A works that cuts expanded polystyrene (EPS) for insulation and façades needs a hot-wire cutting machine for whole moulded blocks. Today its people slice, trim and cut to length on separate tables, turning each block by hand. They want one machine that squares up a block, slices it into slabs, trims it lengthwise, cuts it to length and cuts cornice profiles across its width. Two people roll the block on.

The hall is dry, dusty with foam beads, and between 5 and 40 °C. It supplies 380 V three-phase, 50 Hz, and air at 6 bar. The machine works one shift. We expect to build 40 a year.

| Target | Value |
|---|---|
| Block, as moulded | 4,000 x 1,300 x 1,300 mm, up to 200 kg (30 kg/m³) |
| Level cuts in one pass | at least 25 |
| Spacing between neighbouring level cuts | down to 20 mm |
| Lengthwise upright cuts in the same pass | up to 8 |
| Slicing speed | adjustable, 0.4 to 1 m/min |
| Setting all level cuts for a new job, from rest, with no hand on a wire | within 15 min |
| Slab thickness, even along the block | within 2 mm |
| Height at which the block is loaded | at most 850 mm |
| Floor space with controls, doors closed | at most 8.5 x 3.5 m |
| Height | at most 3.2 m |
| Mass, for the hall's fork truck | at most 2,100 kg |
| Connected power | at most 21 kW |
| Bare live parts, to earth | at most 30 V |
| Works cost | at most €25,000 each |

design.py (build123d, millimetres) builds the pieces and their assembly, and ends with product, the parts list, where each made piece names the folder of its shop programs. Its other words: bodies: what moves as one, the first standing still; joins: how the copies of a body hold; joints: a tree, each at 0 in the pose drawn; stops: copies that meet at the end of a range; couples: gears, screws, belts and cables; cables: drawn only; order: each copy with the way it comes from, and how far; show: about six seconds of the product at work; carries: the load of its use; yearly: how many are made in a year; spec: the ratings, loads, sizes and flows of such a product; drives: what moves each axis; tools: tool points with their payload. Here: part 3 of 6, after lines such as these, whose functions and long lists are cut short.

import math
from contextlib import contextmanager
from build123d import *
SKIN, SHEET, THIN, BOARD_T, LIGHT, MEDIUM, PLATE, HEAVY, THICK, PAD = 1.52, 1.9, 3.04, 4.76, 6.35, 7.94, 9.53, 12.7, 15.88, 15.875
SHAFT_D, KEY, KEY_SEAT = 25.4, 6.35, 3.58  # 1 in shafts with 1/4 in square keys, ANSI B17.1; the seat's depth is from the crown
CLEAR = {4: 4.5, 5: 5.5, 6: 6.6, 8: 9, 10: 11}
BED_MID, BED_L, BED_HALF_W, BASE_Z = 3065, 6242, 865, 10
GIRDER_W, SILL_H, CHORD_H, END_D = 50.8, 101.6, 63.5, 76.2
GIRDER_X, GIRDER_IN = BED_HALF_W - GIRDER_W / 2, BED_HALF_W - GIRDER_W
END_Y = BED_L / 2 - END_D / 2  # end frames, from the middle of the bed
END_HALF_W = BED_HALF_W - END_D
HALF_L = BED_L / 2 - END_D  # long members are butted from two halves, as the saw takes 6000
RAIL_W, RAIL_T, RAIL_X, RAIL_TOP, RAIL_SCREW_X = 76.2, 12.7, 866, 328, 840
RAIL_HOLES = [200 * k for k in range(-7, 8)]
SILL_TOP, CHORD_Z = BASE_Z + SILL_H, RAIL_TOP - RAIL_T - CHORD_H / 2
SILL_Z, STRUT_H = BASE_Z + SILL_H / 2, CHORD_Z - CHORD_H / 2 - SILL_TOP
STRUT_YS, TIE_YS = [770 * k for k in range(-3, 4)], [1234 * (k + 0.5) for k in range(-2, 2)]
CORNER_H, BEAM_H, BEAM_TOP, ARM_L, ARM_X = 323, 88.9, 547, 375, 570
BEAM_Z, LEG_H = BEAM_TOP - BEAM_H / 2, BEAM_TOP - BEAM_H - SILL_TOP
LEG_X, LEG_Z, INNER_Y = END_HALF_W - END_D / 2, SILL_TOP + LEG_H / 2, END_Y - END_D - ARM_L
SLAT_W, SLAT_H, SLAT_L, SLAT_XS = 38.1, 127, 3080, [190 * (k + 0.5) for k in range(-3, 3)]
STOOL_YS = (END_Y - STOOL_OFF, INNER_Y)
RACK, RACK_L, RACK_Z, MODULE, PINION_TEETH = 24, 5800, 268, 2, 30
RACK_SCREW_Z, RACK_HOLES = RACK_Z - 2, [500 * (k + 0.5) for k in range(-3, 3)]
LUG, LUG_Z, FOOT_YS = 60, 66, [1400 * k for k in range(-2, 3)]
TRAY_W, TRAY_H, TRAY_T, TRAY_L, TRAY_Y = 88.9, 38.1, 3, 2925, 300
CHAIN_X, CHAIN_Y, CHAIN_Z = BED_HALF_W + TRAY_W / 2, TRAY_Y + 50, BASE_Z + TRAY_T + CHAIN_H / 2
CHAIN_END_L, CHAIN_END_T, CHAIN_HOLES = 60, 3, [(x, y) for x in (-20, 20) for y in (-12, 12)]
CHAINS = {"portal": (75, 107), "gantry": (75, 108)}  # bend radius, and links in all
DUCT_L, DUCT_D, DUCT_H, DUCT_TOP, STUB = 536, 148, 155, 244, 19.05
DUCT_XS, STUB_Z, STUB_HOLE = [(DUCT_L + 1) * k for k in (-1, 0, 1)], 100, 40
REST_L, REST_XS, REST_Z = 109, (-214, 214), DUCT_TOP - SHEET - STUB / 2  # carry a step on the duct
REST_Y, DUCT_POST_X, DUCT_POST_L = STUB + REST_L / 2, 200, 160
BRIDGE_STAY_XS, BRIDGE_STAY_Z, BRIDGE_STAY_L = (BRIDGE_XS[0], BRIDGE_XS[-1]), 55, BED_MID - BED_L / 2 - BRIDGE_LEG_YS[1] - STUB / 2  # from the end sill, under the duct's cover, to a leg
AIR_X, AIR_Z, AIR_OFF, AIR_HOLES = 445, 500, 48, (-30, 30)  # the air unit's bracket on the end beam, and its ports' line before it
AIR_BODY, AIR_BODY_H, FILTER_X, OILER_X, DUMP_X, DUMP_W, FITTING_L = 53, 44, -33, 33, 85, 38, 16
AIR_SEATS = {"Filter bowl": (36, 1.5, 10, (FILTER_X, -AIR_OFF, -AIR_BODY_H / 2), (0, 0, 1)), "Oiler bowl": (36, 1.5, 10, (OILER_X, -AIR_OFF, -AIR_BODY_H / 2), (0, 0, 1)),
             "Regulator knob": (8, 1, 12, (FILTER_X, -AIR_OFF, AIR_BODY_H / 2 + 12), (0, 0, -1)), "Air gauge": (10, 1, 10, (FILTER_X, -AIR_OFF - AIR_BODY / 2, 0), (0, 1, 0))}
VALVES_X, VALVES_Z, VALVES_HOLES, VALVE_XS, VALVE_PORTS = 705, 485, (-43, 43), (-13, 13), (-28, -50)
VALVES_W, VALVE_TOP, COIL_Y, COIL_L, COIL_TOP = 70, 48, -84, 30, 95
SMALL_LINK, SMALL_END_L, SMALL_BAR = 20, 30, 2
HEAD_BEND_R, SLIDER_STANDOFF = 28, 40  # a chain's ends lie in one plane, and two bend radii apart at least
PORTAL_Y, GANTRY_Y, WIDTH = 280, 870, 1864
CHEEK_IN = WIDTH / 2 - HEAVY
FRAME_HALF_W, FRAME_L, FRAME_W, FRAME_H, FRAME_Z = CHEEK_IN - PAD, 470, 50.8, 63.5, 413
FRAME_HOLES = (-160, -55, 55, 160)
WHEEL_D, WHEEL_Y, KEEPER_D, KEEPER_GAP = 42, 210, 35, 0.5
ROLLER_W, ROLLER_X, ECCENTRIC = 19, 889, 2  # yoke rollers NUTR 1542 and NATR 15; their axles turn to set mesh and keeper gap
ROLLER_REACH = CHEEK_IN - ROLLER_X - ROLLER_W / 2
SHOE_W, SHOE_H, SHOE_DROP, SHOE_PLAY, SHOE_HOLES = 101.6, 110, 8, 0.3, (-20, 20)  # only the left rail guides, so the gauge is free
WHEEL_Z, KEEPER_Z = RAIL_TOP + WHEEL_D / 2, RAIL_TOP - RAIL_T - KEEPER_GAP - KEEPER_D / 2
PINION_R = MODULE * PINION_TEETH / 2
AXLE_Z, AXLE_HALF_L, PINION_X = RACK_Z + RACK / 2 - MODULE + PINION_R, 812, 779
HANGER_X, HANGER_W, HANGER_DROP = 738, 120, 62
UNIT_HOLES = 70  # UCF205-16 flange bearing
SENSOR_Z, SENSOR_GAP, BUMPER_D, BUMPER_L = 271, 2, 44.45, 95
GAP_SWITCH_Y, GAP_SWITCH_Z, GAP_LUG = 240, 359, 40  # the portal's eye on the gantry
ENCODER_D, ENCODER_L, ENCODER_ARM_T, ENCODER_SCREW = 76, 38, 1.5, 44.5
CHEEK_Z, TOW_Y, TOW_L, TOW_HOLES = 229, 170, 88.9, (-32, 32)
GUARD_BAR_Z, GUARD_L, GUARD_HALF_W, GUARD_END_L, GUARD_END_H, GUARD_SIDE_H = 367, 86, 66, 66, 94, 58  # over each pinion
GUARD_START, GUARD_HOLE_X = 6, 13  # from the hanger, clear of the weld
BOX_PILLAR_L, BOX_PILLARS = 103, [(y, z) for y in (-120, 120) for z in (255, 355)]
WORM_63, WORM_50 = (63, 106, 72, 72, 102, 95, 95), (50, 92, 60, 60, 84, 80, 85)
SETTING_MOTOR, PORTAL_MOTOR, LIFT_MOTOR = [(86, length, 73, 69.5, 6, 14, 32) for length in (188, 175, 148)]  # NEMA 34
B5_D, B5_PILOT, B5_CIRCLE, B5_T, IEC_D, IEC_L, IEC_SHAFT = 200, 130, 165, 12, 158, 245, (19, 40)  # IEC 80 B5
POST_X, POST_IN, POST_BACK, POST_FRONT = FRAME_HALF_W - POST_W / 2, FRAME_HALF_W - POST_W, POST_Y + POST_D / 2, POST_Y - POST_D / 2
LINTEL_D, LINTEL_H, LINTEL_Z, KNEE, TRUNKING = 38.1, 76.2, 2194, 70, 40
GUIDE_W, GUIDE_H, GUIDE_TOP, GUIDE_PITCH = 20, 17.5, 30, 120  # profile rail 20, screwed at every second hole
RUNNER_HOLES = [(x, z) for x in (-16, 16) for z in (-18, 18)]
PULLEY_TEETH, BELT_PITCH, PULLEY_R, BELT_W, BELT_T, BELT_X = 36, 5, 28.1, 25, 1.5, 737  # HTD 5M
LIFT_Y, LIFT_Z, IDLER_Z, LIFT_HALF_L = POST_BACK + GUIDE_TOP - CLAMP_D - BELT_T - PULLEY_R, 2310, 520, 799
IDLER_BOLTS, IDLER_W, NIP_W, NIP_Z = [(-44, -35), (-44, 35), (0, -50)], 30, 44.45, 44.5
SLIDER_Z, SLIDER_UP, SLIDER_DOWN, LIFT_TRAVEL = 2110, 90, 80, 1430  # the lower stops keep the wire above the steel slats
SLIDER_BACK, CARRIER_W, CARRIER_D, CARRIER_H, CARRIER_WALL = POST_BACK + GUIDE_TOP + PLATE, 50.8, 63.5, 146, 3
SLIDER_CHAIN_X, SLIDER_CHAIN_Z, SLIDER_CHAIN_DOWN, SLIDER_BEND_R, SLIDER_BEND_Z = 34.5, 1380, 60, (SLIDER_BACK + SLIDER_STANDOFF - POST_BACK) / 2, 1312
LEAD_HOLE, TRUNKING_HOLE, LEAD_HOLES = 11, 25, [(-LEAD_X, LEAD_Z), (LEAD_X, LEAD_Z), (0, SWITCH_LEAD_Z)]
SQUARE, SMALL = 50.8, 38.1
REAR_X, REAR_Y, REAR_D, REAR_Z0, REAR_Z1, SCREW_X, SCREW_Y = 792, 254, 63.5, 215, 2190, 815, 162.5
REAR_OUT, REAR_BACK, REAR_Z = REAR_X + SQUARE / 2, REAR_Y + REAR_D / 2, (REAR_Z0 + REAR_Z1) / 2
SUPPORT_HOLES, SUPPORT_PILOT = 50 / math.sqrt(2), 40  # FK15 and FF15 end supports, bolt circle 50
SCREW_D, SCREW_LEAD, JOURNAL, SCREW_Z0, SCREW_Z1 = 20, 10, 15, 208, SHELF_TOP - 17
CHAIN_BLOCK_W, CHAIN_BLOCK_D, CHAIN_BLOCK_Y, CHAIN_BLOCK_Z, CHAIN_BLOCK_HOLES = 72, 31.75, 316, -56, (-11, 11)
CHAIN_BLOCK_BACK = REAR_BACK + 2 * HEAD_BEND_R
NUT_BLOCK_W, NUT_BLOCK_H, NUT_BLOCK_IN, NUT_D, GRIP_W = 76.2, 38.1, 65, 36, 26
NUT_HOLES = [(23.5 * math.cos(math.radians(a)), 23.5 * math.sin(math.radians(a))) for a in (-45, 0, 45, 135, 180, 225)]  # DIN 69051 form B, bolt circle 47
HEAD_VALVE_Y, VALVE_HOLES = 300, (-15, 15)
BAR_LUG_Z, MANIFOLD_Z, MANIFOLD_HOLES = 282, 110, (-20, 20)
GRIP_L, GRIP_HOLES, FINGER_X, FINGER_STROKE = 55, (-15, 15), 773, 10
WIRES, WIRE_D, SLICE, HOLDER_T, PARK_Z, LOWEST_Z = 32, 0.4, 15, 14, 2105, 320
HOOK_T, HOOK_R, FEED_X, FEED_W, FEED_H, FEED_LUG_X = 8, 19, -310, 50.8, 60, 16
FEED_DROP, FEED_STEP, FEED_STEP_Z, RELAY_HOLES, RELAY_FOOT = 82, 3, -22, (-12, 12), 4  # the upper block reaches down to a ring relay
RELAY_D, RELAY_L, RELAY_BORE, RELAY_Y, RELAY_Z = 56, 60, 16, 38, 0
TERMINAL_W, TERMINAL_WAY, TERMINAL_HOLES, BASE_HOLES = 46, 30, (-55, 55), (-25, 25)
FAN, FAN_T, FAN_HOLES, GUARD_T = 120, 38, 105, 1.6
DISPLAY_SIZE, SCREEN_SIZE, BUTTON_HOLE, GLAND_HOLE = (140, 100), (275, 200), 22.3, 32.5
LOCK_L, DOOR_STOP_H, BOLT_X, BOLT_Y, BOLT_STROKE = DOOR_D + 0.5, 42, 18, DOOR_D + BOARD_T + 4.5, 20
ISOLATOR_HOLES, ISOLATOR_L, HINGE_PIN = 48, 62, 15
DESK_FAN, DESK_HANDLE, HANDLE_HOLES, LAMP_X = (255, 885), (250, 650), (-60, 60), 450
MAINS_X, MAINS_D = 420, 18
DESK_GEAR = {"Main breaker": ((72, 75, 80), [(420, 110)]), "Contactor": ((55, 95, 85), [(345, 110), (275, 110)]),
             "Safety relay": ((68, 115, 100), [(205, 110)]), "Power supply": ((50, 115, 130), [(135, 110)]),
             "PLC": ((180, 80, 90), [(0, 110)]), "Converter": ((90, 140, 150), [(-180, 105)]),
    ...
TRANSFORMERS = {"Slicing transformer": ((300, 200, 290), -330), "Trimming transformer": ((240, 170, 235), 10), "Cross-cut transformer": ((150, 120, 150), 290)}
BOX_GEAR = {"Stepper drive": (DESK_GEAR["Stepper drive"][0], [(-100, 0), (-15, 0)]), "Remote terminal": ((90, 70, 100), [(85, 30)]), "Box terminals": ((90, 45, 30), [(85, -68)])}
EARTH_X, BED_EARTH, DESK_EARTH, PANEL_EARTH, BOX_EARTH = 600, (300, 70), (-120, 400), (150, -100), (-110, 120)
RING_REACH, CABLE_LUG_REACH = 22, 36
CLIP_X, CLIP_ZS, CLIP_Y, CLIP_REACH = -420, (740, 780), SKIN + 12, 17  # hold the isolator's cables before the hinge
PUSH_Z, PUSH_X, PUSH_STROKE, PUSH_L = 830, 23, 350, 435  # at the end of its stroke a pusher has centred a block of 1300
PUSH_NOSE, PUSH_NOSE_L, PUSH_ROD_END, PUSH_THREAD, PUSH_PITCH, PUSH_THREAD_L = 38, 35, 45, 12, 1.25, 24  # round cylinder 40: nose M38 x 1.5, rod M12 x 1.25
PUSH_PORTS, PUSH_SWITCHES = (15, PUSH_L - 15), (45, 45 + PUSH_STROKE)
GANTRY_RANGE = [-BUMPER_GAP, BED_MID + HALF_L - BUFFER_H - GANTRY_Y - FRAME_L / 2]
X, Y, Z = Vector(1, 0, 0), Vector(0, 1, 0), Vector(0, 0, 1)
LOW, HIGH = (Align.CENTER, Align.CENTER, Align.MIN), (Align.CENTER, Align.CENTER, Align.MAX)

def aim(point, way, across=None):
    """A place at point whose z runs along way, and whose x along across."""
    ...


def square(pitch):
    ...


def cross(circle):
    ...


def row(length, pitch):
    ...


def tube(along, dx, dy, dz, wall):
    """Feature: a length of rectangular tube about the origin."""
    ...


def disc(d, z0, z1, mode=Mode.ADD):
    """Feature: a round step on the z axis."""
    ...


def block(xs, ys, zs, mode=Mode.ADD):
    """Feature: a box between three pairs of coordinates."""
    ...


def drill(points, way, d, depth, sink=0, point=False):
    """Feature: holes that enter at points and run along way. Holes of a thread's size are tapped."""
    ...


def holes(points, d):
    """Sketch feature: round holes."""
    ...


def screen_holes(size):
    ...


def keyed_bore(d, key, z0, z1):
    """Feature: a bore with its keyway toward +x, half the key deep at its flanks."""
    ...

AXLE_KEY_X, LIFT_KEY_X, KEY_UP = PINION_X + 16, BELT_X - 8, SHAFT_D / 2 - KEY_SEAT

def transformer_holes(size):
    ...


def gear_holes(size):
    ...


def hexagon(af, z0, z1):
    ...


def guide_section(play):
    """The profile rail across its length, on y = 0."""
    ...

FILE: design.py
def make_runner():
    with BuildPart() as runner:
        block((-22, 22), (4.6, GUIDE_TOP), (-25.25, 25.25))
        block((-21, 21), (4.6, GUIDE_TOP - 1), (-38.75, 38.75))  # end caps and wipers
        with BuildSketch():
            Polygon(*guide_section(0.05), align=None)
        extrude(amount=40, both=True, mode=Mode.SUBTRACT)
        drill([(x, GUIDE_TOP, z) for x, z in RUNNER_HOLES], -Y, 5, 8)
    return runner.part


def toothed_wheel():
    """Feature: a flanged pulley about z = 0."""
    with BuildSketch(mode=Mode.PRIVATE) as teeth:
        Circle(PULLEY_R)
        with PolarLocations(PULLEY_R - 0.5, PULLEY_TEETH):
            Circle(1.6, mode=Mode.SUBTRACT)
    extrude(teeth.sketch, amount=IDLER_W / 2 - 1.5, both=True)
    for side in (-1, 1):
        disc(2 * PULLEY_R + 7, side * (IDLER_W / 2 - 1.5), side * IDLER_W / 2)


def make_lift_pulley():
    with BuildPart() as pulley:
        toothed_wheel()
        disc(42, -29, -IDLER_W / 2)
        keyed_bore(SHAFT_D, KEY, -29, IDLER_W / 2)
        drill([(0, 0, -22)], -X, 6, 22)
    return pulley.part


def make_idler_pulley():
    with BuildPart() as pulley:
        toothed_wheel()
        disc(22.1, -IDLER_W / 2, IDLER_W / 2, Mode.SUBTRACT)
        disc(32.1, -10.1, 10.1, Mode.SUBTRACT)
    return pulley.part


def make_idler_bearing():
    with BuildPart() as rings:
        disc(22, -IDLER_W / 2 - 1, IDLER_W / 2 + 1)
        disc(32, -10, 10)
        disc(JOURNAL, -IDLER_W, IDLER_W, Mode.SUBTRACT)
    return rings.part


def make_lift_belt():
    """An open length whose ends meet in the clamp, drawn closed and without teeth"""
    with BuildPart() as belt:
        with BuildSketch(Plane.YZ):
            SlotCenterToCenter(LIFT_Z - IDLER_Z, 2 * (PULLEY_R + BELT_T), rotation=90)
            SlotCenterToCenter(LIFT_Z - IDLER_Z, 2 * PULLEY_R, rotation=90, mode=Mode.SUBTRACT)
        extrude(amount=BELT_W / 2, both=True)
    return belt.part


def make_ball_screw():
    """From the shoulder of its fixed end, which is at the top."""
    with BuildPart() as screw:
        disc(SCREW_D, SCREW_Z0 - SCREW_Z1, 0)
        disc(JOURNAL, SCREW_Z0 - SCREW_Z1 - 16, 44)
        disc(12, 44, 67)
    return screw.part


def make_ball_nut():
    """Its flange lies below z = 0."""
    with BuildPart() as nut:
        with BuildSketch():
            Circle(29)
            Rectangle(60, 44, mode=Mode.INTERSECT)
            holes(NUT_HOLES, CLEAR[6])
        extrude(amount=-10)
        disc(NUT_D, 0, 44)
        disc(SCREW_D + 0.1, -10, 44, Mode.SUBTRACT)
    return nut.part


def make_support(flange, pilot):
    """A flanged end support; its flange lies above z = 0, its pilot below."""
    with BuildPart() as support:
        with BuildSketch():
            RectangleRounded(52, 52, 7)
            holes(square(SUPPORT_HOLES), CLEAR[5])
        extrude(amount=flange)
        disc(SUPPORT_PILOT, -pilot, 0)
        disc(22.1, -pilot, flange, Mode.SUBTRACT)
        disc(30.1, 2.9 - pilot, flange - 2.9, Mode.SUBTRACT)
    return support.part


def make_support_rings(flange, pilot):
    with BuildPart() as rings:
        disc(22, -pilot, flange + 1)
        disc(30, 3 - pilot, flange - 3)
        disc(JOURNAL, -pilot, flange + 1, Mode.SUBTRACT)
    return rings.part


def make_fixed_support():
    return make_support(15, 17)


def make_fixed_rings():
    return make_support_rings(15, 17)


def make_floating_support():
    return make_support(9, 8)


def make_floating_rings():
    return make_support_rings(9, 8)


def make_coupling():
    with BuildPart() as coupling:
        disc(36, -20, 20)
        disc(12.02, -20, 0, Mode.SUBTRACT)
        keyed_bore(SETTING_MOTOR[5], 5, 0, 20)
        drill([(0, 0, z) for z in (-11, 11)], -X, 5, 19)
    return coupling.part


def make_grip_cylinder():
    """The rod leaves it at z = 0."""
    with BuildPart() as cylinder:
        block((-GRIP_W / 2, GRIP_W / 2), (-20, 20), (-GRIP_L, 0))
        block((-3, 3), (20, 25), (-42, -8))  # reed switches
        disc(20.1, -35, -25 + FINGER_STROKE, Mode.SUBTRACT)
        disc(8.1, -20, 0, Mode.SUBTRACT)
        drill([(-GRIP_W / 2, y, -GRIP_L / 2) for y in GRIP_HOLES], X, CLEAR[4], GRIP_W)
    return cylinder.part


def make_grip_rod():
    with BuildPart() as rod:
        disc(20, -35, -25)
        disc(8, -25, 5)
        disc(6, 5, 17)
    return rod.part


def make_push_cylinder():
    """Its shoulder lies on z = 0, the threaded nose above; the throttles are toward +y, the reed switches toward -x."""
    with BuildPart() as cylinder:
        disc(41.6, -PUSH_L, 0)
        disc(50, -30, 0)
        disc(50, -PUSH_L, 30 - PUSH_L)
        disc(PUSH_NOSE, 0, PUSH_NOSE_L)
        with Locations([aim((0, 0, -z), Y) for z in PUSH_PORTS]):
            Cylinder(8, 48, align=LOW)
        for z in PUSH_SWITCHES:
            block((-28, 0), (-4, 4), (-z - 12, -z + 12))
        disc(40.1, -55 - PUSH_STROKE, -35, Mode.SUBTRACT)
        disc(16.1, -35, PUSH_NOSE_L, Mode.SUBTRACT)
    return cylinder.part


def make_push_rod():
    with BuildPart() as rod:
        disc(40, -55 - PUSH_STROKE, -35 - PUSH_STROKE)
        disc(16, -35 - PUSH_STROKE, PUSH_ROD_END)
        disc(PUSH_THREAD, PUSH_ROD_END, PUSH_ROD_END + PUSH_THREAD_L)
    return rod.part


def make_air_valve():
    with BuildPart() as valve:
        block((-11, 11), (-35, 35), (0, 22))
        block((-10, 10), (-62, -35), (0, 28))  # coil and plug
        drill([(0, y, 0) for y in VALVE_HOLES], Z, CLEAR[4], 22)
    return valve.part


def push_in(place):
    """Feature: a push-in fitting with its release collar."""
    with Locations(place):
        Cylinder(7.5, FITTING_L - 4, align=LOW)
        Cylinder(6, FITTING_L, align=LOW)


def air_seat(piece, mode=Mode.ADD):
    """Feature: the threaded neck of a part of the air unit, or its hole."""
    d, _, length, at, way = AIR_SEATS[piece]
    with Locations(aim(at, way)):
        Cylinder(d / 2, length + 2 * (mode == Mode.SUBTRACT), align=LOW, mode=mode)

def make_air_unit():
    """Filter-regulator, oiler and dump valve in a row, on a T-bracket that lies on y = 0; the air runs toward +x at z = 0."""
    top, inlet, outlet = AIR_BODY_H / 2, FILTER_X - AIR_BODY / 2, DUMP_X + DUMP_W / 2
    with BuildPart() as unit:
        with BuildSketch():
            with Locations((FILTER_X, -AIR_OFF), (OILER_X, -AIR_OFF)):
                RectangleRounded(AIR_BODY, AIR_BODY, 10)
        extrude(amount=top, both=True)
        chamfer(unit.edges().group_by(Axis.Z)[-1], 3)
        with BuildSketch(Plane.XZ):
            SlotCenterToCenter(AIR_HOLES[1] - AIR_HOLES[0], 14, rotation=90)
            holes([(0, z) for z in AIR_HOLES], CLEAR[4])
        extrude(amount=4)
        block((-4, 4), (-AIR_OFF, 0), (-12, 12))
        with Locations(aim((FILTER_X, -AIR_OFF, 0), X)):  # the joints between the bodies
            Cylinder(16, DUMP_X - FILTER_X, align=LOW)
        with Locations((FILTER_X, -AIR_OFF, top)):  # the regulator's bonnet
            Cone(20, 16, 12, align=LOW)
        with Locations((OILER_X, -AIR_OFF - 8, top)):  # the sight dome
            Cylinder(9, 20, align=LOW)
            with Locations((0, 0, 20)):
                Cone(9, 5, 8, align=LOW)
            with Locations((12, 20, 0)):  # the filler plug
                Cylinder(5, 7, align=LOW)
        block((DUMP_X - DUMP_W / 2, outlet), (-AIR_OFF - 19, -AIR_OFF + 19), (-19, 19))
        with Locations((DUMP_X, -AIR_OFF, -19)):  # the dump valve's silencer
            Cone(5, 8, 26, align=HIGH)
        push_in(aim((inlet, -AIR_OFF, 0), -X))
        push_in(aim((outlet, -AIR_OFF, 0), X))
        for piece in AIR_SEATS:
            air_seat(piece, Mode.SUBTRACT)
    return unit.part


def make_bowl(piece, drain):
    """Hangs under its body, in a guard with four windows."""
    length, d = 112, 46
    with BuildPart() as bowl:
        with Locations(AIR_SEATS[piece][3]):
            Cylinder(d / 2 - 2, length, align=HIGH)
            fillet(bowl.edges().sort_by(Axis.Z)[0], 12)
            Cylinder(d / 2, 16, align=HIGH)
            with Locations((0, 0, -length / 2)):
                with PolarLocations(d / 2 - 2, 4):
                    Box(5, 9, length / 2, mode=Mode.SUBTRACT)
            if drain:
                Cylinder(7, length + 12, align=HIGH)
                Cylinder(3.5, length + 26, align=HIGH)
        air_seat(piece)
    return bowl.part


def make_filter_bowl():
    return make_bowl("Filter bowl", drain=True)


def make_oiler_bowl():
    return make_bowl("Oiler bowl", drain=False)


def make_regulator_knob():
    with BuildPart() as knob:
        with BuildSketch(Plane.XY.offset(AIR_BODY_H / 2 + 12)):
            with Locations((FILTER_X, -AIR_OFF)):
                Circle(18)
                with PolarLocations(19, 10):
                    Circle(3, mode=Mode.SUBTRACT)
        extrude(amount=32)
        air_seat("Regulator knob")
    return knob.part


def make_air_gauge():
    with BuildPart() as gauge:
        with Locations(aim((FILTER_X, -AIR_OFF - AIR_BODY / 2, 0), -Y)):
            Cylinder(7, 8, align=LOW)
            with Locations((0, 0, 8)):
                Cylinder(21, 22, align=LOW)
            with Locations((0, 0, 28)):
                Cylinder(18.5, 2, align=LOW, mode=Mode.SUBTRACT)
        air_seat("Air gauge")
    return gauge.part


def make_dump_coil():
    with BuildPart() as coil:
        with Locations((DUMP_X, -AIR_OFF, 19)):
            Box(22, 28, COIL_L, align=LOW)
            Cylinder(7, COIL_L + 7, align=LOW)
    return coil.part


def make_valve_block():
    """Two valves on a manifold, whose foot lies on y = 0. The cylinders' ports are on top, the inlet below, between the silencers."""
    with BuildPart() as valves:
        with BuildSketch(Plane.XZ):
            RectangleRounded(VALVES_HOLES[1] - VALVES_HOLES[0] + 14, 26, 4)
            holes([(x, 0) for x in VALVES_HOLES], CLEAR[4])
        extrude(amount=4)
        block((-VALVES_W / 2, VALVES_W / 2), (-72, -4), (-13, 13))
        for x in VALVE_XS:
            block((x - 11, x + 11), (-72, -6), (13, VALVE_TOP))
            block((x - 9, x + 9), (COIL_Y, -72), (18, VALVE_TOP - 4))  # the pilot
            for y in VALVE_PORTS:
                push_in(Pos(x, y, VALVE_TOP))
        with Locations([(0, y, -13) for y in (-20, -58)]):
            Cone(5, 8, 26, align=HIGH)
        push_in(aim((0, sum(VALVE_PORTS) / 2, -13), -Z))
    return valves.part


def make_valve_coil():
    """With its nut, and its plug standing on it."""
    with BuildPart() as coil:
        with BuildSketch(Plane.XZ.offset(-COIL_Y)):
            with Locations((0, VALVE_TOP - 17)):
                RectangleRounded(22, 30, 4)
        extrude(amount=COIL_L)
        with Locations(aim((0, COIL_Y - COIL_L, VALVE_TOP - 17), -Y)):
            Cylinder(8, 8, align=LOW)
        block((-10.5, 10.5), (COIL_Y - COIL_L + 1, COIL_Y - 1), (VALVE_TOP - 4, COIL_TOP))
        with Locations(aim((0, COIL_Y - COIL_L + 1, COIL_TOP - 12), -Y)):
            Cylinder(7, 14, align=LOW)
    return coil.part


def make_air_manifold():
    """On z = 0; the inlet is in its face, the two outlets in its side toward -y."""
    with BuildPart() as manifold:
        block((-27, 27), (-12, 12), (0, 20))
        drill([(x, 0, 0) for x in MANIFOLD_HOLES], Z, CLEAR[4], 20)
        drill([(0, 0, 20)], -Z, 8, 13)
        drill([(x, -12, 10) for x in (-6, 6)], Y, 6, 14)
    return manifold.part


def make_air_plug():
    with BuildPart() as plug:
        disc(16, 0, 24)
        disc(12, 24, 34)
        disc(10, 34, 44)
        disc(7.2, 0, 44, Mode.SUBTRACT)
    return plug.part


# ================================================================ bought: electrics
def make_sensor():
    """It looks along -z from z = 0."""
    with BuildPart() as sensor:
        disc(12, 0, 50)
        disc(9, 50, 58)
    return sensor.part


def make_fan():
    """Its face lies on z = 0, the frame below."""
    with BuildPart() as fan:
        with BuildSketch():
            RectangleRounded(FAN, FAN, 6)
            holes([(0, 0)], FAN - 4)
            holes(square(FAN_HOLES), 4)
        extrude(amount=-FAN_T)
        disc(48, -FAN_T, -2)
        block((-FAN / 2, FAN / 2), (-3, 3), (-FAN_T, 3 - FAN_T))
        with Locations([Pos(0, 0, -17) * Rot(0, 0, 72 * k) * Pos(36, 0, 0) * Rot(30, 0, 0) for k in range(5)]):
            Box(34, 40, 1.5)
    return fan.part


def make_fan_guard():
    with BuildPart() as guard:
        with BuildSketch():
            for r in (56, 45, 34):
                Circle(r)
                Circle(r - GUARD_T, mode=Mode.SUBTRACT)
            Circle(22)
            for angle in (45, -45):
                Rectangle(FAN_HOLES * math.sqrt(2), 2 * GUARD_T, rotation=angle)
            with Locations(square(FAN_HOLES)):
                Circle(4.5)
            holes(square(FAN_HOLES), CLEAR[4])
        extrude(amount=GUARD_T)
    return guard.part


def barrel():
    """Feature: the threaded body of a 22 mm panel fitting, below z = 0."""
    disc(22, -18, 0)
    disc(20, -42, -18)


def make_push_button():
    with BuildPart() as button:
        barrel()
        disc(29, 0, 11)
        disc(23, 9, 11, Mode.SUBTRACT)
        disc(22, 9, 13)
    return button.part


def make_joystick():
    with BuildPart() as stick:
        barrel()
        Cone(15, 7, 18, align=LOW)
        disc(12, 18, 45)
        with Locations((0, 0, 50)):
            Cylinder(9, 46, rotation=(0, 90, 0))
    return stick.part


def make_voltmeter():
    with BuildPart() as meter:
        barrel()
        block((-16, 16), (-16, 16), (0, 14))
    return meter.part


def make_stop_button():
    with BuildPart() as button:
        barrel()
        disc(30, 0, 12)
        disc(22, 12, 24)
        disc(40, 24, 38)
        fillet(button.edges().sort_by(Axis.Z)[-1], 6)
    return button.part


def make_isolator():
    """The switch behind the door; its face lies on z = 0."""
    with BuildPart() as isolator:
        block((-32, 32), (-32, 32), (-ISOLATOR_L, 0))
        block((-3, 3), (-3, 3), (0, 20))
        drill([(x, y, 0) for x, y in square(ISOLATOR_HOLES)], -Z, 4, 11)
    return isolator.part


def make_isolator_plate():
    with BuildPart() as plate:
        with BuildSketch():
            RectangleRounded(66, 72, 6)
            holes(square(ISOLATOR_HOLES), CLEAR[4])
        extrude(amount=10)
        disc(58, 10, 22)
        block((-3.05, 3.05), (-3.05, 3.05), (0, 20), Mode.SUBTRACT)
    return plate.part


def make_isolator_knob():
    with BuildPart() as knob:
        disc(56, 22, 30)
        with BuildSketch(Plane.XY.offset(30)):
            SlotOverall(62, 16, rotation=90)
        extrude(amount=16)
    return knob.part


def make_lamp_stand():
    with BuildPart() as stand:
        barrel()
        disc(56, 0, 8)
        disc(32, 8, 40)
        with Locations(aim((0, 0, 45), Y)):  # the knuckle at which it folds
            Cylinder(19, 34)
            Cylinder(7, 40)
        disc(22, 50, 120)
        disc(50, 120, 180)
        drill([(0, -26, 142 + z) for z in (-6, 0, 6)], Y, 4, 4)  # buzzer
    return stand.part


def make_lamp_tier():
    with BuildPart() as tier:
        disc(50, 0, 38)
        chamfer(tier.edges().filter_by(GeomType.CIRCLE), 1.5)
    return tier.part


def make_screen(size):
    with BuildPart() as screen:
        with BuildSketch():
            RectangleRounded(*size, 4)
        extrude(amount=8)
        block((18 - size[0] / 2, size[0] / 2 - 18), (18 - size[1] / 2, size[1] / 2 - 18), (7, 8), Mode.SUBTRACT)
        block((12 - size[0] / 2, size[0] / 2 - 12), (12 - size[1] / 2, size[1] / 2 - 12), (-32, 0))
        drill([(x, y, 0) for x, y in screen_holes(size)], Z, 4, 6)
    return screen.part


def make_desk_display():
    return make_screen(DISPLAY_SIZE)


def make_touch_screen():
    return make_screen(SCREEN_SIZE)


def make_gland(bore=25):  # the insert that grips several cables is drawn as one bore
    with BuildPart() as gland:
        disc(32, -12, 0)
        hexagon(36, 0, 6)
        disc(34, 6, 28)
        disc(bore, -12, 28, Mode.SUBTRACT)
    return gland.part


def make_mains_gland():
    return make_gland(MAINS_D)


def make_grommet(d, bore):
    """In a wall of 5, whose face lies on z = 0."""
    with BuildPart() as grommet:
        disc(d + 4, 0, 2)
        disc(d, -5, 0)
        disc(d + 1.2, -6.5, -5)
        disc(bore, -6.5, 2, Mode.SUBTRACT)
    return grommet.part


def make_small_grommet():
    return make_grommet(LEAD_HOLE, 8.2)


def make_large_grommet():
    return make_grommet(TRUNKING_HOLE, 22)


def make_cable_clip():
    """A P-clip; its tab lies on z = 0, and the cable runs along x."""
    with BuildPart() as clip:
        block((-7, 7), (-CLIP_REACH, 7), (0, 1))
        disc(6.4, 0, 1, Mode.SUBTRACT)
        with Locations((0, -CLIP_REACH, CLIP_Y - SKIN - 3)):
            Cylinder(8.5, 14, rotation=(0, 90, 0))
            Cylinder(7.1, 14, rotation=(0, 90, 0), mode=Mode.SUBTRACT)
    return clip.part


def make_earth_stud():
    with BuildPart() as stud:
        disc(13, 0, 3)
        disc(6, 3, 16)
    return stud.part


def make_ring_terminal():
    """Its barrel lies toward +x."""
    with BuildPart() as terminal:
        disc(12, 0, 1)
        block((0, RING_REACH), (-2.5, 2.5), (0, 1))
        with Locations(aim((10, 0, 3.3), X)):
            Cylinder(3, RING_REACH - 10, align=LOW)
            Cylinder(2.05, RING_REACH - 10, align=LOW, mode=Mode.SUBTRACT)
        disc(6.4, 0, 1, Mode.SUBTRACT)
    return terminal.part


def make_cable_lug():
    """For 50 mm2; its barrel lies toward +x."""
    with BuildPart() as lug:
        disc(18, 0, 3)
        block((0, CABLE_LUG_REACH - 17), (-6.3, 6.3), (0, 3))
        with Locations(aim((CABLE_LUG_REACH - 18, 0, 6.6), X)):
            Cylinder(6.4, 18, align=LOW)
            Cylinder(5, 18, align=LOW, mode=Mode.SUBTRACT)
        disc(8.4, 0, 3, Mode.SUBTRACT)
    return lug.part


def make_earth_nut():  # DIN 6923
    with BuildPart() as nut:
        disc(14.2, 0, 1.1)
        hexagon(10, 1.1, 6)
        disc(6, 0, 6, Mode.SUBTRACT)
    return nut.part


def make_gear(name):
    """A control unit as seen from the door: its back lies on y = 0, with an ear above and below, and terminals on both steps."""
    size = {**DESK_GEAR, **BOX_GEAR}[name][0]
    w, d, h = size
    with BuildPart() as unit:
        block((-w / 2, w / 2), (-0.7 * d, 0), (-h / 2, h / 2))
        block((-w / 2, w / 2), (-d, 0), (-0.3 * h, 0.3 * h))
        block((-10, 10), (-4, 0), (-h / 2 - 13, h / 2 + 13))
        drill([(x, 0, z) for x, z in gear_holes(size)], -Y, CLEAR[4], 4)
        drill([(x, -0.7 * d, side * 0.4 * h) for x in row(w + 20, max(12, w / 8)) for side in (-1, 1)], Y, 4.6, 5)
    return unit.part


def make_transformer(name):
    size = TRANSFORMERS[name][0]
    w, d, h = size
    with BuildPart() as transformer:
        block((-w / 2, w / 2), (-d / 4, d / 4), (0, h - 20))  # core
        with BuildSketch(Plane.XY.offset(0.2 * h)):
            RectangleRounded(0.66 * w, d, d / 5)
        extrude(amount=0.55 * h)  # windings
        block((-0.3 * w, 0.3 * w), (-15, 15), (h - 20, h))  # terminals
        for side in (-1, 1):
            block((side * 0.35 * w - 12, side * 0.35 * w + 12), (-d / 2 - 24, d / 2 + 24), (0, 4))
        drill([(x, y, 0) for x, y in transformer_holes(size)], Z, CLEAR[6], 4)
    return transformer.part


def make_heater_terminals():
    with BuildPart() as terminals:
        block((-TERMINAL_W / 2, TERMINAL_W / 2), (-45, 45), (0, 34))
        block((-9, 9), (-63, 63), (0, 4))
        drill([(0, y, 0) for y in TERMINAL_HOLES], Z, CLEAR[5], 4)
        for y in (-TERMINAL_WAY, 0, TERMINAL_WAY):
            block((-TERMINAL_W / 2, TERMINAL_W / 2), (y - 11, y + 11), (24, 34), Mode.SUBTRACT)
        with Locations([(x, y, 24) for x in (-12, 12) for y in (-TERMINAL_WAY, 0, TERMINAL_WAY)]):
            Cylinder(5, 5, align=LOW)
        for way in (-1, 1):
            block((-6, 6), (44.4 * way, 45 * way), (20, 23), Mode.SUBTRACT)
    return terminals.part


def make_current_relay():
    """A ring round the upper rod's lead, behind the wires; it hangs by its foot, whose face is z = 0."""
    with BuildPart() as relay:
        with BuildSketch(Plane.YZ.offset(-FEED_W / 2 - 1)):
            with Locations((RELAY_Y, RELAY_Z)):
                Circle(RELAY_D / 2)
                Circle(RELAY_BORE / 2, mode=Mode.SUBTRACT)
        extrude(amount=-RELAY_L)
        fillet(relay.edges().filter_by(GeomType.CIRCLE), 3)
        block((FEED_STEP - FEED_W / 2, FEED_W / 2 - FEED_STEP), (-10, SMALL / 2 + 6), (-RELAY_FOOT, 0))
        block((-FEED_W / 2 - 10, 0), (SMALL / 2 - 5, SMALL / 2 + 6), (-RELAY_FOOT, 0))
        drill([(x, 0, 0) for x in RELAY_HOLES], -Z, CLEAR[4], RELAY_FOOT)
    return relay.part


def make_terminal_cover():  # snaps into the block's end walls
    with BuildPart() as cover:
        block((-TERMINAL_W / 2, TERMINAL_W / 2), (-46.5, 46.5), (34, 35.5))
        for way in (-1, 1):
            with BuildSketch(Plane.YZ) as catch:
                Polygon(*[(way * y, z) for y, z in ((45, 34), (45, 23), (44.5, 23), (45, 20.5), (46.5, 20.5), (46.5, 34))][::way], align=None)
            extrude(catch.sketch, amount=5.9, both=True)
    return cover.part


def make_trunking():
    with BuildPart() as trunking:
        tube("x", 2 * POST_IN + 30, TRUNKING, TRUNKING, 1.5)
        block((90, 170), (-9, 9), (0, TRUNKING), Mode.SUBTRACT)  # the lift motor's cable leaves here
    return trunking.part


def make_mains_plug():
    with BuildPart() as plug:
        with BuildSketch(Plane.XZ):
            Polygon((0, 0), (22, 0), (22, 35), (42, 70), (42, 170), (35, 170), (35, 235), (31, 235), (31, 175), (0, 175), align=None)
        revolve(axis=Axis.Z)
        with Locations((0, 0, 175)):
            with PolarLocations(18, 5):
                Cylinder(4, 50, align=LOW)
    return plug.part


def make_handle():
    with BuildPart() as handle:
        with Locations([(x, 0, 0) for x in HANDLE_HOLES]):
            Cylinder(7, 26, align=LOW)
        with Locations((0, 0, 28)):
            Cylinder(7.5, 140, rotation=(0, 90, 0))
        drill([(x, 0, 0) for x in HANDLE_HOLES], Z, 5, 12)
    return handle.part


def make_hinge_leaf(up=1):
    """The fixed half of a lift-off hinge, on z = 0 toward -x; the pin points along up * y at z = 5."""
    with BuildPart() as leaf:
        block((-14, -2), (-30 * up, 0), (0, 4))
        with Locations(aim((0, -30 * up, 5), Y * up)):
            Cylinder(5, 30, align=LOW)
            Cylinder(3, 30 + HINGE_PIN, align=LOW)
    return leaf.part


def make_hinge_knuckle(up=1):
    with BuildPart() as knuckle:
        block((2, 14), (0, 30 * up), (0, 4))
        with Locations(aim((0, 0, 5), Y * up)):
            Cylinder(5, 30, align=LOW)
        drill([(0, 0, 5)], Y * up, 6.1, HINGE_PIN + 1)
    return knuckle.part


def make_right_hinge_leaf():
    return make_hinge_leaf(-1)


def make_right_hinge_knuckle():
    return make_hinge_knuckle(-1)


def make_bolt_case():
    """About its bolt, which shoots toward -z; z = 0 is the door's edge."""
    with BuildPart() as case:
        block((-10, 10), (SKIN - BOLT_Y, 8), (20, 70))
        disc(8.2, 20, 70, Mode.SUBTRACT)
        disc(12.2, 30, 35 + BOLT_STROKE, Mode.SUBTRACT)
    return case.part


def make_door_bolt():
    with BuildPart() as bolt:
        disc(8, -4, 78)
        chamfer(bolt.edges().sort_by(Axis.Z)[0], 2)
        disc(12, 30, 35)
        disc(20, 78, 90)
    return bolt.part


def make_door_lock():
    with BuildPart() as lock:
        disc(22, -LOCK_L, 0)
        with BuildSketch():
            SlotOverall(100, 28, rotation=90)
        extrude(amount=6)
        disc(12.1, -LOCK_L, 6, Mode.SUBTRACT)
    return lock.part


def make_lock_handle():
    with BuildPart() as handle:
        disc(12, -LOCK_L - 0.1, 6.1)
        disc(18, 6.1, 20)
        block((-6, 6), (-40, 9), (12, 20))
        drill([(0, 0, -LOCK_L - 0.1)], Z, 6, 10)
    return handle.part


def make_lock_tongue():
    with BuildPart() as tongue:
        with BuildSketch(Plane.XY.offset(-LOCK_L - 0.1)):
            with Locations((28, 0)):
                SlotOverall(76, 18)
            holes([(0, 0)], CLEAR[6])
        extrude(amount=-3)
    return tongue.part


# ================================================================ where each copy goes, in the order of assembly
PLACES, BODIES, JOINS, JOINTS, COUPLES, STOPS, DRIVES, GROUPS, STEPS, LEADS = {}, {"frame": []}, [], [], [], [], [], [], [[]], {}


def mirrored(place, even):
    """The same place on the other side, for a piece that is symmetric along its own axis `even`."""
    plane, flip = Plane(place), lambda v: Vector(-v.X, v.Y, v.Z)
    return Location(Plane(flip(plane.origin), x_dir=flip(plane.x_dir) * (-1 if even == "x" else 1), z_dir=flip(plane.z_dir) * (-1 if even == "z" else 1)))


def listed(v):
    return [round(c, 6) for c in v]


class Bay:
    """Places copies in one frame and on one body. They are given for the right side; side = -1 mirrors them."""

    def __init__(self, frame=Location(), body="frame", side=1):
        self.frame, self.body, self.side = frame, body, side

    def on(self, body):
        return Bay(self.frame, body, self.side)

    def sides(self):
        return [Bay(self.frame, self.body, side) for side in (1, -1)]

    def named(self, name):
        return f"{'right' if self.side > 0 else 'left'} {name}"

    def point(self, x, y, z):
        return listed((self.frame * Pos(self.side * x, y, z)).position)

    def way(self, v):
        return listed(Vector(self.point(*v)) - self.frame.position)

    def copy(self, piece, place, even="x", body=None):
        PLACES.setdefault(piece, []).append(self.frame * (place if self.side > 0 else mirrored(place, even)))
        name = f"{piece}-{len(PLACES[piece])}"
        BODIES.setdefault(body or self.body, []).append(name)
        return name

    def step(self, names, come, travel, then=(), **how):
        if then:
            how = {"path": self.path(Vector(come) * travel, *then)}
        STEPS[-1].append({"put": names, **(how or {"from": self.way(come), "travel": travel})})

    def put(self, piece, place, come=Z, travel=150, even="x", weld=(), glue=(), **how):
        """One copy, welded or glued to the copies named; or a list of copies that go in together."""
        names = [self.copy(piece, p, even) for p in (place if isinstance(place, list) else [place])]
        self.step(names, come, travel, **how)
        JOINS.extend([name, other, kind] for kind, others in (("weld", weld), ("glue", glue)) for other in others for name in names)
        return names if isinstance(place, list) else names[0]

    def unit(self, parts, place, come, travel=150, even="x"):
        """The parts of one bought unit, each as (piece, body) or (piece, body, its own place)."""
        names = [self.copy(piece, own[0] if own else place, even, body) for piece, body, *own in parts]
        self.step(names, come, travel)
        return names

    def path(self, *moves):
        return [[round(c, 6) for c in Vector(self.way(move))] for move in moves]

    def screw(self, piece, seats, way, travel=None, then=()):
        """Fasteners whose heads face along way; then is the rest of their way out."""
        length = piece.rpartition("x")[2]
        travel = travel or (int(length) + 2 if length.isdigit() else 45)
        return self.put(piece, [aim(seat, way) for seat in seats], Vector(way), travel, then=then)

    @contextmanager
    def group(self, name, come=Z, travel=300, **how):
        """What is built aside and goes in as one."""
        STEPS.append([])
        yield
        GROUPS.append({"group": name, "steps": STEPS.pop()})
        self.step(["@" + name], come, travel, **how)

    def joint(self, body, kind, at, axis, **more):
        JOINTS.append({"name": body, "type": kind, "on": self.body, "moves": body, "at": self.point(*at), "axis": self.way(axis), **more})

    def fan(self, face, t, then=(), open_back=False):
        """A fan behind a sheet of thickness t, its guard on the sheet's face, and a second one where no cabinet hides its back."""
        self.put("Fan", face * Pos(0, 0, -t), -Plane(face).z_dir, 25, then=then)
        for guard in [face] + [face * Pos(0, 0, -t - FAN_T) * Rot(180, 0, 0)] * open_back:
            self.put("Fan guard", guard, Plane(guard).z_dir, 25)
            self.screw("Button screw M4x12", [(guard * Pos(x, y, GUARD_T)).position for x, y in square(FAN_HOLES)], Plane(guard).z_dir)

    def fitting(self, parts, face, nut="Panel nut", then=()):
        """A fitting that goes through a cabinet's sheet, and its nut behind."""
        out = Plane(face).z_dir
        names = self.unit(parts, face, out, 45)
        self.put(nut, face * Pos(0, 0, -SKIN) * Rot(180, 0, 0), -out, 42 if nut == "Panel nut" else 12, then=then)
        return names

    def lead(self, name, face, fastener, piece="Ring terminal"):
        """A wire's terminal under a screw or nut; the wire leaves along the face's x."""
        out, (t, reach, axis) = Plane(face).z_dir, (1, RING_REACH, 3.3) if piece == "Ring terminal" else (3, CABLE_LUG_REACH, 6.6)
        self.put(piece, face, out, 20, even="y")
        self.put(fastener, face * Pos(0, 0, t), out, 20)
        LEADS[name] = [(self.body, Vector(self.point(*(face * Pos(reach + x, 0, axis)).position)), None) for x in (0, 35)]

    def earth(self, name, face, host):
        self.put("Earth stud", face, Plane(face).z_dir, 20, weld=[host])
        self.lead(name, face * Pos(0, 0, 3), "Earth nut")

    def chain(self, piece, size, place):
        """One end of a small energy chain, screwed to a face that looks back."""
        self.put(piece, place, Y, 30)
        self.screw("Button screw M4x8", [(place * Pos(x, SMALL_BAR, z)).position for x, z in size[3]], Y, size[1] + 10, then=[X * 150])

    def screen(self, piece, face, size, then=()):
        out = Plane(face).z_dir
        self.put(piece, face, out, 40)
        self.screw("Button screw M4x6", [(face * Pos(x, y, -SKIN)).position for x, y in screen_holes(size)], -out, 45, then=then)


def couple(follows, drive, between, **how):
    COUPLES.append({"follows": follows, "drive": drive, "between": between, **how})


def stop(joint, at, *between):
    STOPS.append({"joint": joint, "at": at, "between": list(between)})


def drive(joint, by, rated, peak, speed, **more):
    DRIVES.append({"joint": joint, "by": by, "rated": rated, "peak": peak, "speed": speed, **more})


def fit_bed():
    """Two ladder girders between two end frames, with rails, racks and buffers."""
    bed = Bay(Pos(0, BED_MID, 0))
    ends = [bed, Bay(bed.frame * Rot(0, 0, 180))]
    lower, upper, corners, sills, legs, stools = {}, {}, {}, [], {}, []
    with bed.group("bed"):
        for e, end in enumerate(ends):
            for side in end.sides():
                s = side.side * (1 - 2 * e)
                if not e and not sills:
                    sills.append(end.put("End sill", Pos(0, -END_Y, SILL_Z)))
                if not e:
                    corners[e, s] = side.put("Corner post", Pos(BED_HALF_W - END_D / 2, -END_Y, BASE_Z + CORNER_H / 2), X, even="y", weld=sills)
                lower[e, s] = side.put("Lower chord", Pos(GIRDER_X, -HALF_L / 2, SILL_Z), weld=[lower[0, s] if e else corners[0, s]])
                if e:
                    corners[e, s] = side.put("Corner post", Pos(BED_HALF_W - END_D / 2, -END_Y, BASE_Z + CORNER_H / 2), -Y, even="y", weld=[lower[e, s]])
        sills.append(ends[1].put("End sill", Pos(0, -END_Y, SILL_Z), weld=[corners[1, 1], corners[1, -1]]))
        for y in TIE_YS:
            bed.put("Tie", Pos(0, y, SILL_Z), weld=[lower[y > 0, s] for s in (1, -1)])
        for side in bed.sides():
            s = side.side
            struts = [side.put("Strut", Pos(GIRDER_X, y, SILL_TOP + STRUT_H / 2), weld=[lower[y > 0, s]]) for y in STRUT_YS]
            upper[0, s] = side.put("Upper chord", Pos(GIRDER_X, -HALF_L / 2, CHORD_Z), even="y", weld=[corners[0, s], *struts[:3]])
            upper[1, s] = side.put("Upper chord", Pos(GIRDER_X, HALF_L / 2, CHORD_Z), even="y", weld=[corners[1, s], upper[0, s], *struts[4:]])
            for y in FOOT_YS:
                side.put("Foot lug", Pos(GIRDER_IN - LUG / 2, y + 100, LUG_Z), -X, weld=[lower[y >= 0, s]])
            for k in (0, 1):
                side.put("Cable tray", Pos(CHAIN_X, TRAY_Y + TRAY_L * (k + 0.5) - BED_MID, BASE_Z) * Rot(0, 0, 90), X, even="y", weld=[lower[k, s]])
                home = PORTAL_Y if s > 0 else GANTRY_Y
                side.put("Limit dog", Pos(BED_HALF_W + PAD / 2, home + k * GANTRY_RANGE[1] - BED_MID, SENSOR_Z), X, weld=[upper[k, s]])
        for e, end in enumerate(ends):
            for side in end.sides():
                side.put("Corner cap", Pos(BED_HALF_W - END_D / 2, -END_Y, BASE_Z + CORNER_H), weld=[corners[e, side.side * (1 - 2 * e)]])
                legs[e, side.side] = [side.put(piece, Pos(x, -END_Y, LEG_Z), weld=[sills[e]]) for piece, x in (("Outer leg", LEG_X), ("Inner leg", ARM_X))]
            beam = end.put("End beam", Pos(0, -END_Y, BEAM_Z), weld=legs[e, 1] + legs[e, -1])
            arms = [side.put("Table arm", Pos(ARM_X, (-END_Y - INNER_Y) / 2, BEAM_Z), weld=[beam]) for side in end.sides()]
            inner = end.put("Inner beam", Pos(0, -INNER_Y, BEAM_Z), weld=arms)
            for side in end.sides():
                side.put("Beam cap", aim((END_HALF_W, -END_Y, BEAM_Z), X), X, even="y", weld=[beam])
                side.put("Beam cap", aim((ARM_X + GIRDER_W / 2, -INNER_Y, BEAM_Z), X), X, even="y", weld=[inner])
            for y, under in zip(STOOL_YS, (beam, inner)):
                end.put("Boss", [Pos(x, -y, BEAM_TOP) for x in SLAT_XS], weld=[under])
        behind_duct = -BED_L / 2 - STUB / 2
        rail = bed.put("Duct rail", Pos(0, behind_duct, REST_Z), -Y, weld=legs[0, 1] + legs[0, -1])
        bed.put("Duct stub", [Pos(x, -BED_L / 2 - (DUCT_D - SHEET) / 2, STUB_Z) for x in DUCT_XS], -Y, weld=[sills[0]])
        bed.put("Duct post", [Pos(x, behind_duct, REST_Z - (STUB + DUCT_POST_L) / 2) for x in (DUCT_POST_X, -DUCT_POST_X)], -Y, weld=[sills[0], rail])
        bed.put("Duct rest", [Pos(at + x, -BED_L / 2 - REST_Y, REST_Z) for at in DUCT_XS for x in REST_XS], -Y, weld=[rail])
        bed.put("Bridge stay", [Pos(x, -(BED_L + BRIDGE_STAY_L) / 2, BRIDGE_STAY_Z) for x in BRIDGE_STAY_XS], -Y, weld=[sills[0]])
        bed.earth("bed", aim((BED_EARTH[0], -BED_L / 2, BED_EARTH[1]), -Y, -Z), sills[0])
        for side in bed.sides():
            side.put("Levelling foot", [Pos(GIRDER_IN - LUG / 2, y + 100, 0) for y in FOOT_YS], -Z, 45)
            side.screw("Foot nut", [(GIRDER_IN - LUG / 2, y + 100, LUG_Z + THICK / 2) for y in FOOT_YS], Z)
    rails, racks, buffers = {}, {}, {}
    for side, name in zip(bed.sides(), CHAINS):
        side.put(name.capitalize() + " chain", Pos(CHAIN_X, CHAIN_Y - BED_MID, BASE_Z + TRAY_T), Z, 60, then=[X * 150])
        side.screw("Button screw M4x8", [(CHAIN_X + x, CHAIN_Y - BED_MID + y, BASE_Z + TRAY_T + CHAIN_END_T) for x, y in CHAIN_HOLES], Z)
        for k, half in enumerate((-HALF_L / 2, HALF_L / 2)):
            rails[k, side.side] = side.put("Track rail", Pos(RAIL_X, half, RAIL_TOP - RAIL_T / 2), even="y")
            side.screw("Flat screw M6x20", [(RAIL_SCREW_X, half + y, RAIL_TOP) for y in RAIL_HOLES], Z)
        racks[side.side] = side.put("Rack", Pos(GIRDER_IN - RACK / 2, 0, RACK_Z), -X, 60, even="y")
        side.screw("Cap screw M6x25", [(GIRDER_IN - RACK + 7, k * HALF_L / 2 + y, RACK_SCREW_Z) for k in (-1, 1) for y in RACK_HOLES], -X, 60, then=[Z * 600])
    for e, end in enumerate(ends):
        buffers[e] = end.screw("Buffer", [(x, -HALF_L, FRAME_Z) for x in (LEG_X, -LEG_X)], Y)
    return rails, racks, buffers


def fit_bearing(side, body, at, way):
    """A flange bearing whose back lies at `at`."""
    place = aim(at, way, Z)
    side.unit([("Bearing housing", side.body), ("Bearing ring", body)], place, way if way.X > 0 else -way, 90, even="y")
    side.on(body).screw("Set screw M6x6", [(place * Pos(-SHAFT_D / 2 - 6, 0, 31.5)).position], -Z)
    return [(place * Pos(x, y, 14)).position for x, y in square(UNIT_HOLES)]


def fit_gearmotor(bay, name, size, place, motor_place, seats, bolt):
    """Reducer and motor; the worm's wheel turns with the shaft, the worm with the rotor."""
    shaft, rotor, title = name + " shaft", name + " rotor", name.capitalize()
    _, wheel, worm = bay.unit([(title + " reducer", bay.body), (title + " worm wheel", shaft, aim(place.position, X, Z)), (title + " worm", rotor, motor_place)], place, Z)
    back = -Plane(motor_place).z_dir
    motor = bay.unit([(title + " motor", bay.body), (title + " rotor", rotor)], motor_place, back, 60)
    for pair, out in ((seats[:2], -1), (seats[2:], 1)):
        bay.screw(bolt, [(motor_place * Pos(*seat)).position for seat in pair], back, then=[Plane(motor_place).x_dir * 120 * out])
    bay.joint(shaft, "hinge", place.position, X)
    bay.joint(rotor, "hinge", motor_place.position, back)
    couple(rotor, shaft, [worm, wheel], ratio=size, unit=True)
    return motor

def fit_carriage(name, y, ratio, rails, racks, **way_in):
    """A frame under the slats with its travel drive, and a red cheek with four rollers on each side; one cheek has the limit switch and tows the chain."""
    bay, shaft = Bay(Pos(0, y, 0), name), name + " shaft"
    tube_y, gear_x = (FRAME_L - FRAME_W) / 2, WORM_63[1] / 2
    with bay.group(name + " carriage", **way_in):
        front = bay.put("Cross tube", Pos(0, -tube_y, FRAME_Z))
        bars = [side.put("Side bar", Pos(FRAME_HALF_W + PAD / 2, 0, FRAME_Z), X, weld=[front]) for side in bay.sides()]
        rear = bay.put("Cross tube", Pos(0, tube_y, FRAME_Z) * Rot(180, 0, 0), weld=bars)
        for side, x, way in [(side, HANGER_X, -1) for side in bay.sides()] + [(bay, gear_x, 1)]:
            spine = side.put("Spine", Pos(x + way * (HEAVY + FRAME_W / 2), 0, FRAME_Z), weld=[front, rear])
            hanger = side.put("Hanger", Pos(x + way * HEAVY / 2, 0, AXLE_Z), -Z, weld=[spine])
            if way < 0:
                side.put("Guard bar", Pos(x + STUB / 2, 0, GUARD_BAR_Z), X, 40, even="y", weld=[hanger])
        bay.earth(name, aim((EARTH_X * (1 if name == "portal" else -1), FRAME_W / 2 - tube_y, FRAME_Z), Y, -Z), front)
        buffers = []
        if name == "portal":
            bay.put("Bumper", [aim((x, FRAME_L / 2, FRAME_Z), Y) for x in (LEG_X, -LEG_X)], Y, weld=[rear])
            lug_y = GAP_SWITCH_Y - 25
            bay.put("Switch lug", Pos(0, lug_y, FRAME_Z - FRAME_H / 2), -Z, 40, weld=[rear])
            buffers = bay.screw("Buffer", [(x, FRAME_L / 2 + BUMPER_L, FRAME_Z) for x in (LEG_X, -LEG_X)], Y)
            bay.put("Gap switch", aim((0, GAP_SWITCH_Y, GAP_SWITCH_Z), -Y), Y, 60)
            bay.screw("Switch nut", [(0, lug_y + PLATE / 2, GAP_SWITCH_Z)], Y)
        else:
            bay.put("Switch flag", Pos(0, -(FRAME_L + PAD) / 2, FRAME_Z), -Y, 40, weld=[front])
        for way in (-1, 1):
            bay.put("Guide shoe", Pos(-RAIL_X, way * FRAME_L / 2, RAIL_TOP) * Rot(0, 0, 90 + 90 * way), Y * way, 30)
            for piece, out in (("Shoe washer", 0), ("Cap screw M5x20", 1.2)):
                bay.screw(piece, [(x - RAIL_X, way * (FRAME_L / 2 + HEAVY + out), FRAME_Z) for x in SHOE_HOLES], Y * way)
        seats, bolt = ([(a, b, -10) for a, b in square(PORTAL_MOTOR[3])], "Cap screw M6x20") if name == "portal" else ([(a, b, -B5_T) for a, b in square(B5_CIRCLE / math.sqrt(2))], "Hex bolt M10x25")
        with bay.group(name + " gearmotor", path=[[-60, 0, 0], [0, 0, -400]]):
            way = -1 if name == "portal" else 1  # the portal's motor points to the front, the gantry's to the rear
            motor = fit_gearmotor(bay, name, ratio, aim((0, 0, AXLE_Z), X * way, -Z), aim((0, way * WORM_63[5], AXLE_Z - WORM_63[0]), Y * -way, Z), seats, bolt)
            if name == "gantry":
                bay.unit([("Encoder", name), ("Encoder hub", shaft)], aim((-gear_x, 0, AXLE_Z), -X, Z), -X, 30)
                bay.screw("Cap screw M8x12", [(-gear_x - ENCODER_ARM_T, a, AXLE_Z) for a, _ in cross(WORM_63[6])[:2]], -X)
        bay.screw("Cap screw M8x25", [(gear_x + HEAVY, a, AXLE_Z + b) for a, b in cross(WORM_63[6])], X)
        key_z = AXLE_Z + KEY_UP
        with bay.group(name + " shaft", X, 1800):
            bay.on(shaft).put("Travel shaft", Pos(0, 0, AXLE_Z))
            bay.on(shaft).put("Long key", Pos(0, 0, key_z), Z, 10)
        if name == "gantry":
            bay.on(shaft).screw("Set screw M6x6", [(-gear_x - ENCODER_SCREW, 0, AXLE_Z - SHAFT_D / 2 - 6)], -Z)
        for side in bay.sides():
            side.screw("Cap screw M10x25", fit_bearing(side, shaft, (HANGER_X, 0, AXLE_Z), X), X)
            side.on(shaft).put("Key", Pos(AXLE_KEY_X, 0, key_z), Z, 10)
            pinion = side.on(shaft).put("Pinion", aim((PINION_X, 0, AXLE_Z), X, Z), X, 60, even="y")
            side.on(shaft).screw("Set screw M6x8", [(PINION_X + 6, 0, AXLE_Z - SHAFT_D / 2 - 8)], -Z)
            guard_top = GUARD_BAR_Z + STUB / 2 + SHEET
            side.put("Pinion guard", aim((HANGER_X, 0, guard_top), -Z), Z, 200, even="y")
            side.screw("Button screw M5x12", [(HANGER_X + GUARD_HOLE_X, a, guard_top) for a in (-STUB_HOLE, STUB_HOLE)], Z)
    couple(shaft, name, [pinion, racks[-1]], ratio=-180 / math.pi / PINION_R, unit=True)
    for side in bay.sides():
        with side.group(side.named(name + " cheek"), X, 200):
            side.put(name.capitalize() + " cheek", Pos(CHEEK_IN + HEAVY / 2, 0, 0))
            for end, at in (("front", -WHEEL_Y), ("rear", WHEEL_Y)):
                for kind, piece, z in (("wheel", "Track wheel", WHEEL_Z), ("keeper", "Keeper roller", KEEPER_Z)):
                    body = side.named(f"{end} {name} {kind}")
                    side.put("Roller axle", aim((CHEEK_IN, at, z), -X), -X, 20, even="y")
                    side.screw("Cheek screw M10x25", [(WIDTH / 2, at + ECCENTRIC, z)], X)
                    _, roller = side.unit([(kind.capitalize() + " ring", name), (piece, body)], aim((CHEEK_IN - ROLLER_REACH, at, z), -X), -X, 25)
                    side.screw("Roller washer", [(ROLLER_X - ROLLER_W / 2, at, z)], -X, 10)
                    side.screw("Cap screw M6x12", [(ROLLER_X - ROLLER_W / 2 - 1.6, at, z)], -X)
                    bay.joint(body, "hinge", (side.side * ROLLER_X, at, z), X)
                    if kind == "wheel":  # a keeper stands clear until its corner lifts
                        couple(body, name, [roller, rails[0, side.side]], friction=True)
            if (name == "portal") == (side.side > 0):
                side.put("Proximity switch", aim((BED_HALF_W + PAD + SENSOR_GAP, 0, SENSOR_Z), X), X, 60)
                side.screw("Switch nut", [(CHEEK_IN, 0, SENSOR_Z)], -X)
                under = CHEEK_Z - STUB
                side.put("Tow block", Pos(CHAIN_X, TOW_Y, CHEEK_Z - STUB / 2), -Z, 30, even="y")
                side.screw("Flat screw M6x30", [(CHEEK_IN + HEAVY / 2, TOW_Y + a, under) for a in TOW_HOLES], -Z)
                side.put("Chain end", aim((CHAIN_X, TOW_Y, under), -Z), -Z, 30)
                side.screw("Button screw M4x8", [(CHAIN_X + a, TOW_Y + b, under - CHAIN_END_T) for a, b in CHAIN_HOLES], -Z)
            if name == "gantry" and side.side < 0:
                side.put("Box pillar", [aim((WIDTH / 2, a, z), X) for a, z in BOX_PILLARS], X)
                side.screw("Cap screw M8x25", [(CHEEK_IN, a, z) for a, z in BOX_PILLARS], -X)
        side.screw("Cheek screw M10x25", [(WIDTH / 2, a, FRAME_Z) for a in FRAME_HOLES], X)
    return motor, front, rear, buffers


# where the small chains' brackets lie
SLIDER_FIXED, SLIDER_MOVING = Pos(POST_X + SLIDER_CHAIN_X, POST_BACK, SLIDER_CHAIN_Z), Pos(POST_X + SLIDER_CHAIN_X, SLIDER_BACK + SLIDER_STANDOFF, SLIDER_Z - SLIDER_CHAIN_DOWN)
HEAD_FIXED, HEAD_MOVING = Pos(REAR_X, REAR_BACK, REAR_Z), Pos(REAR_X, CHAIN_BLOCK_BACK, PARK_Z + CHAIN_BLOCK_Z)
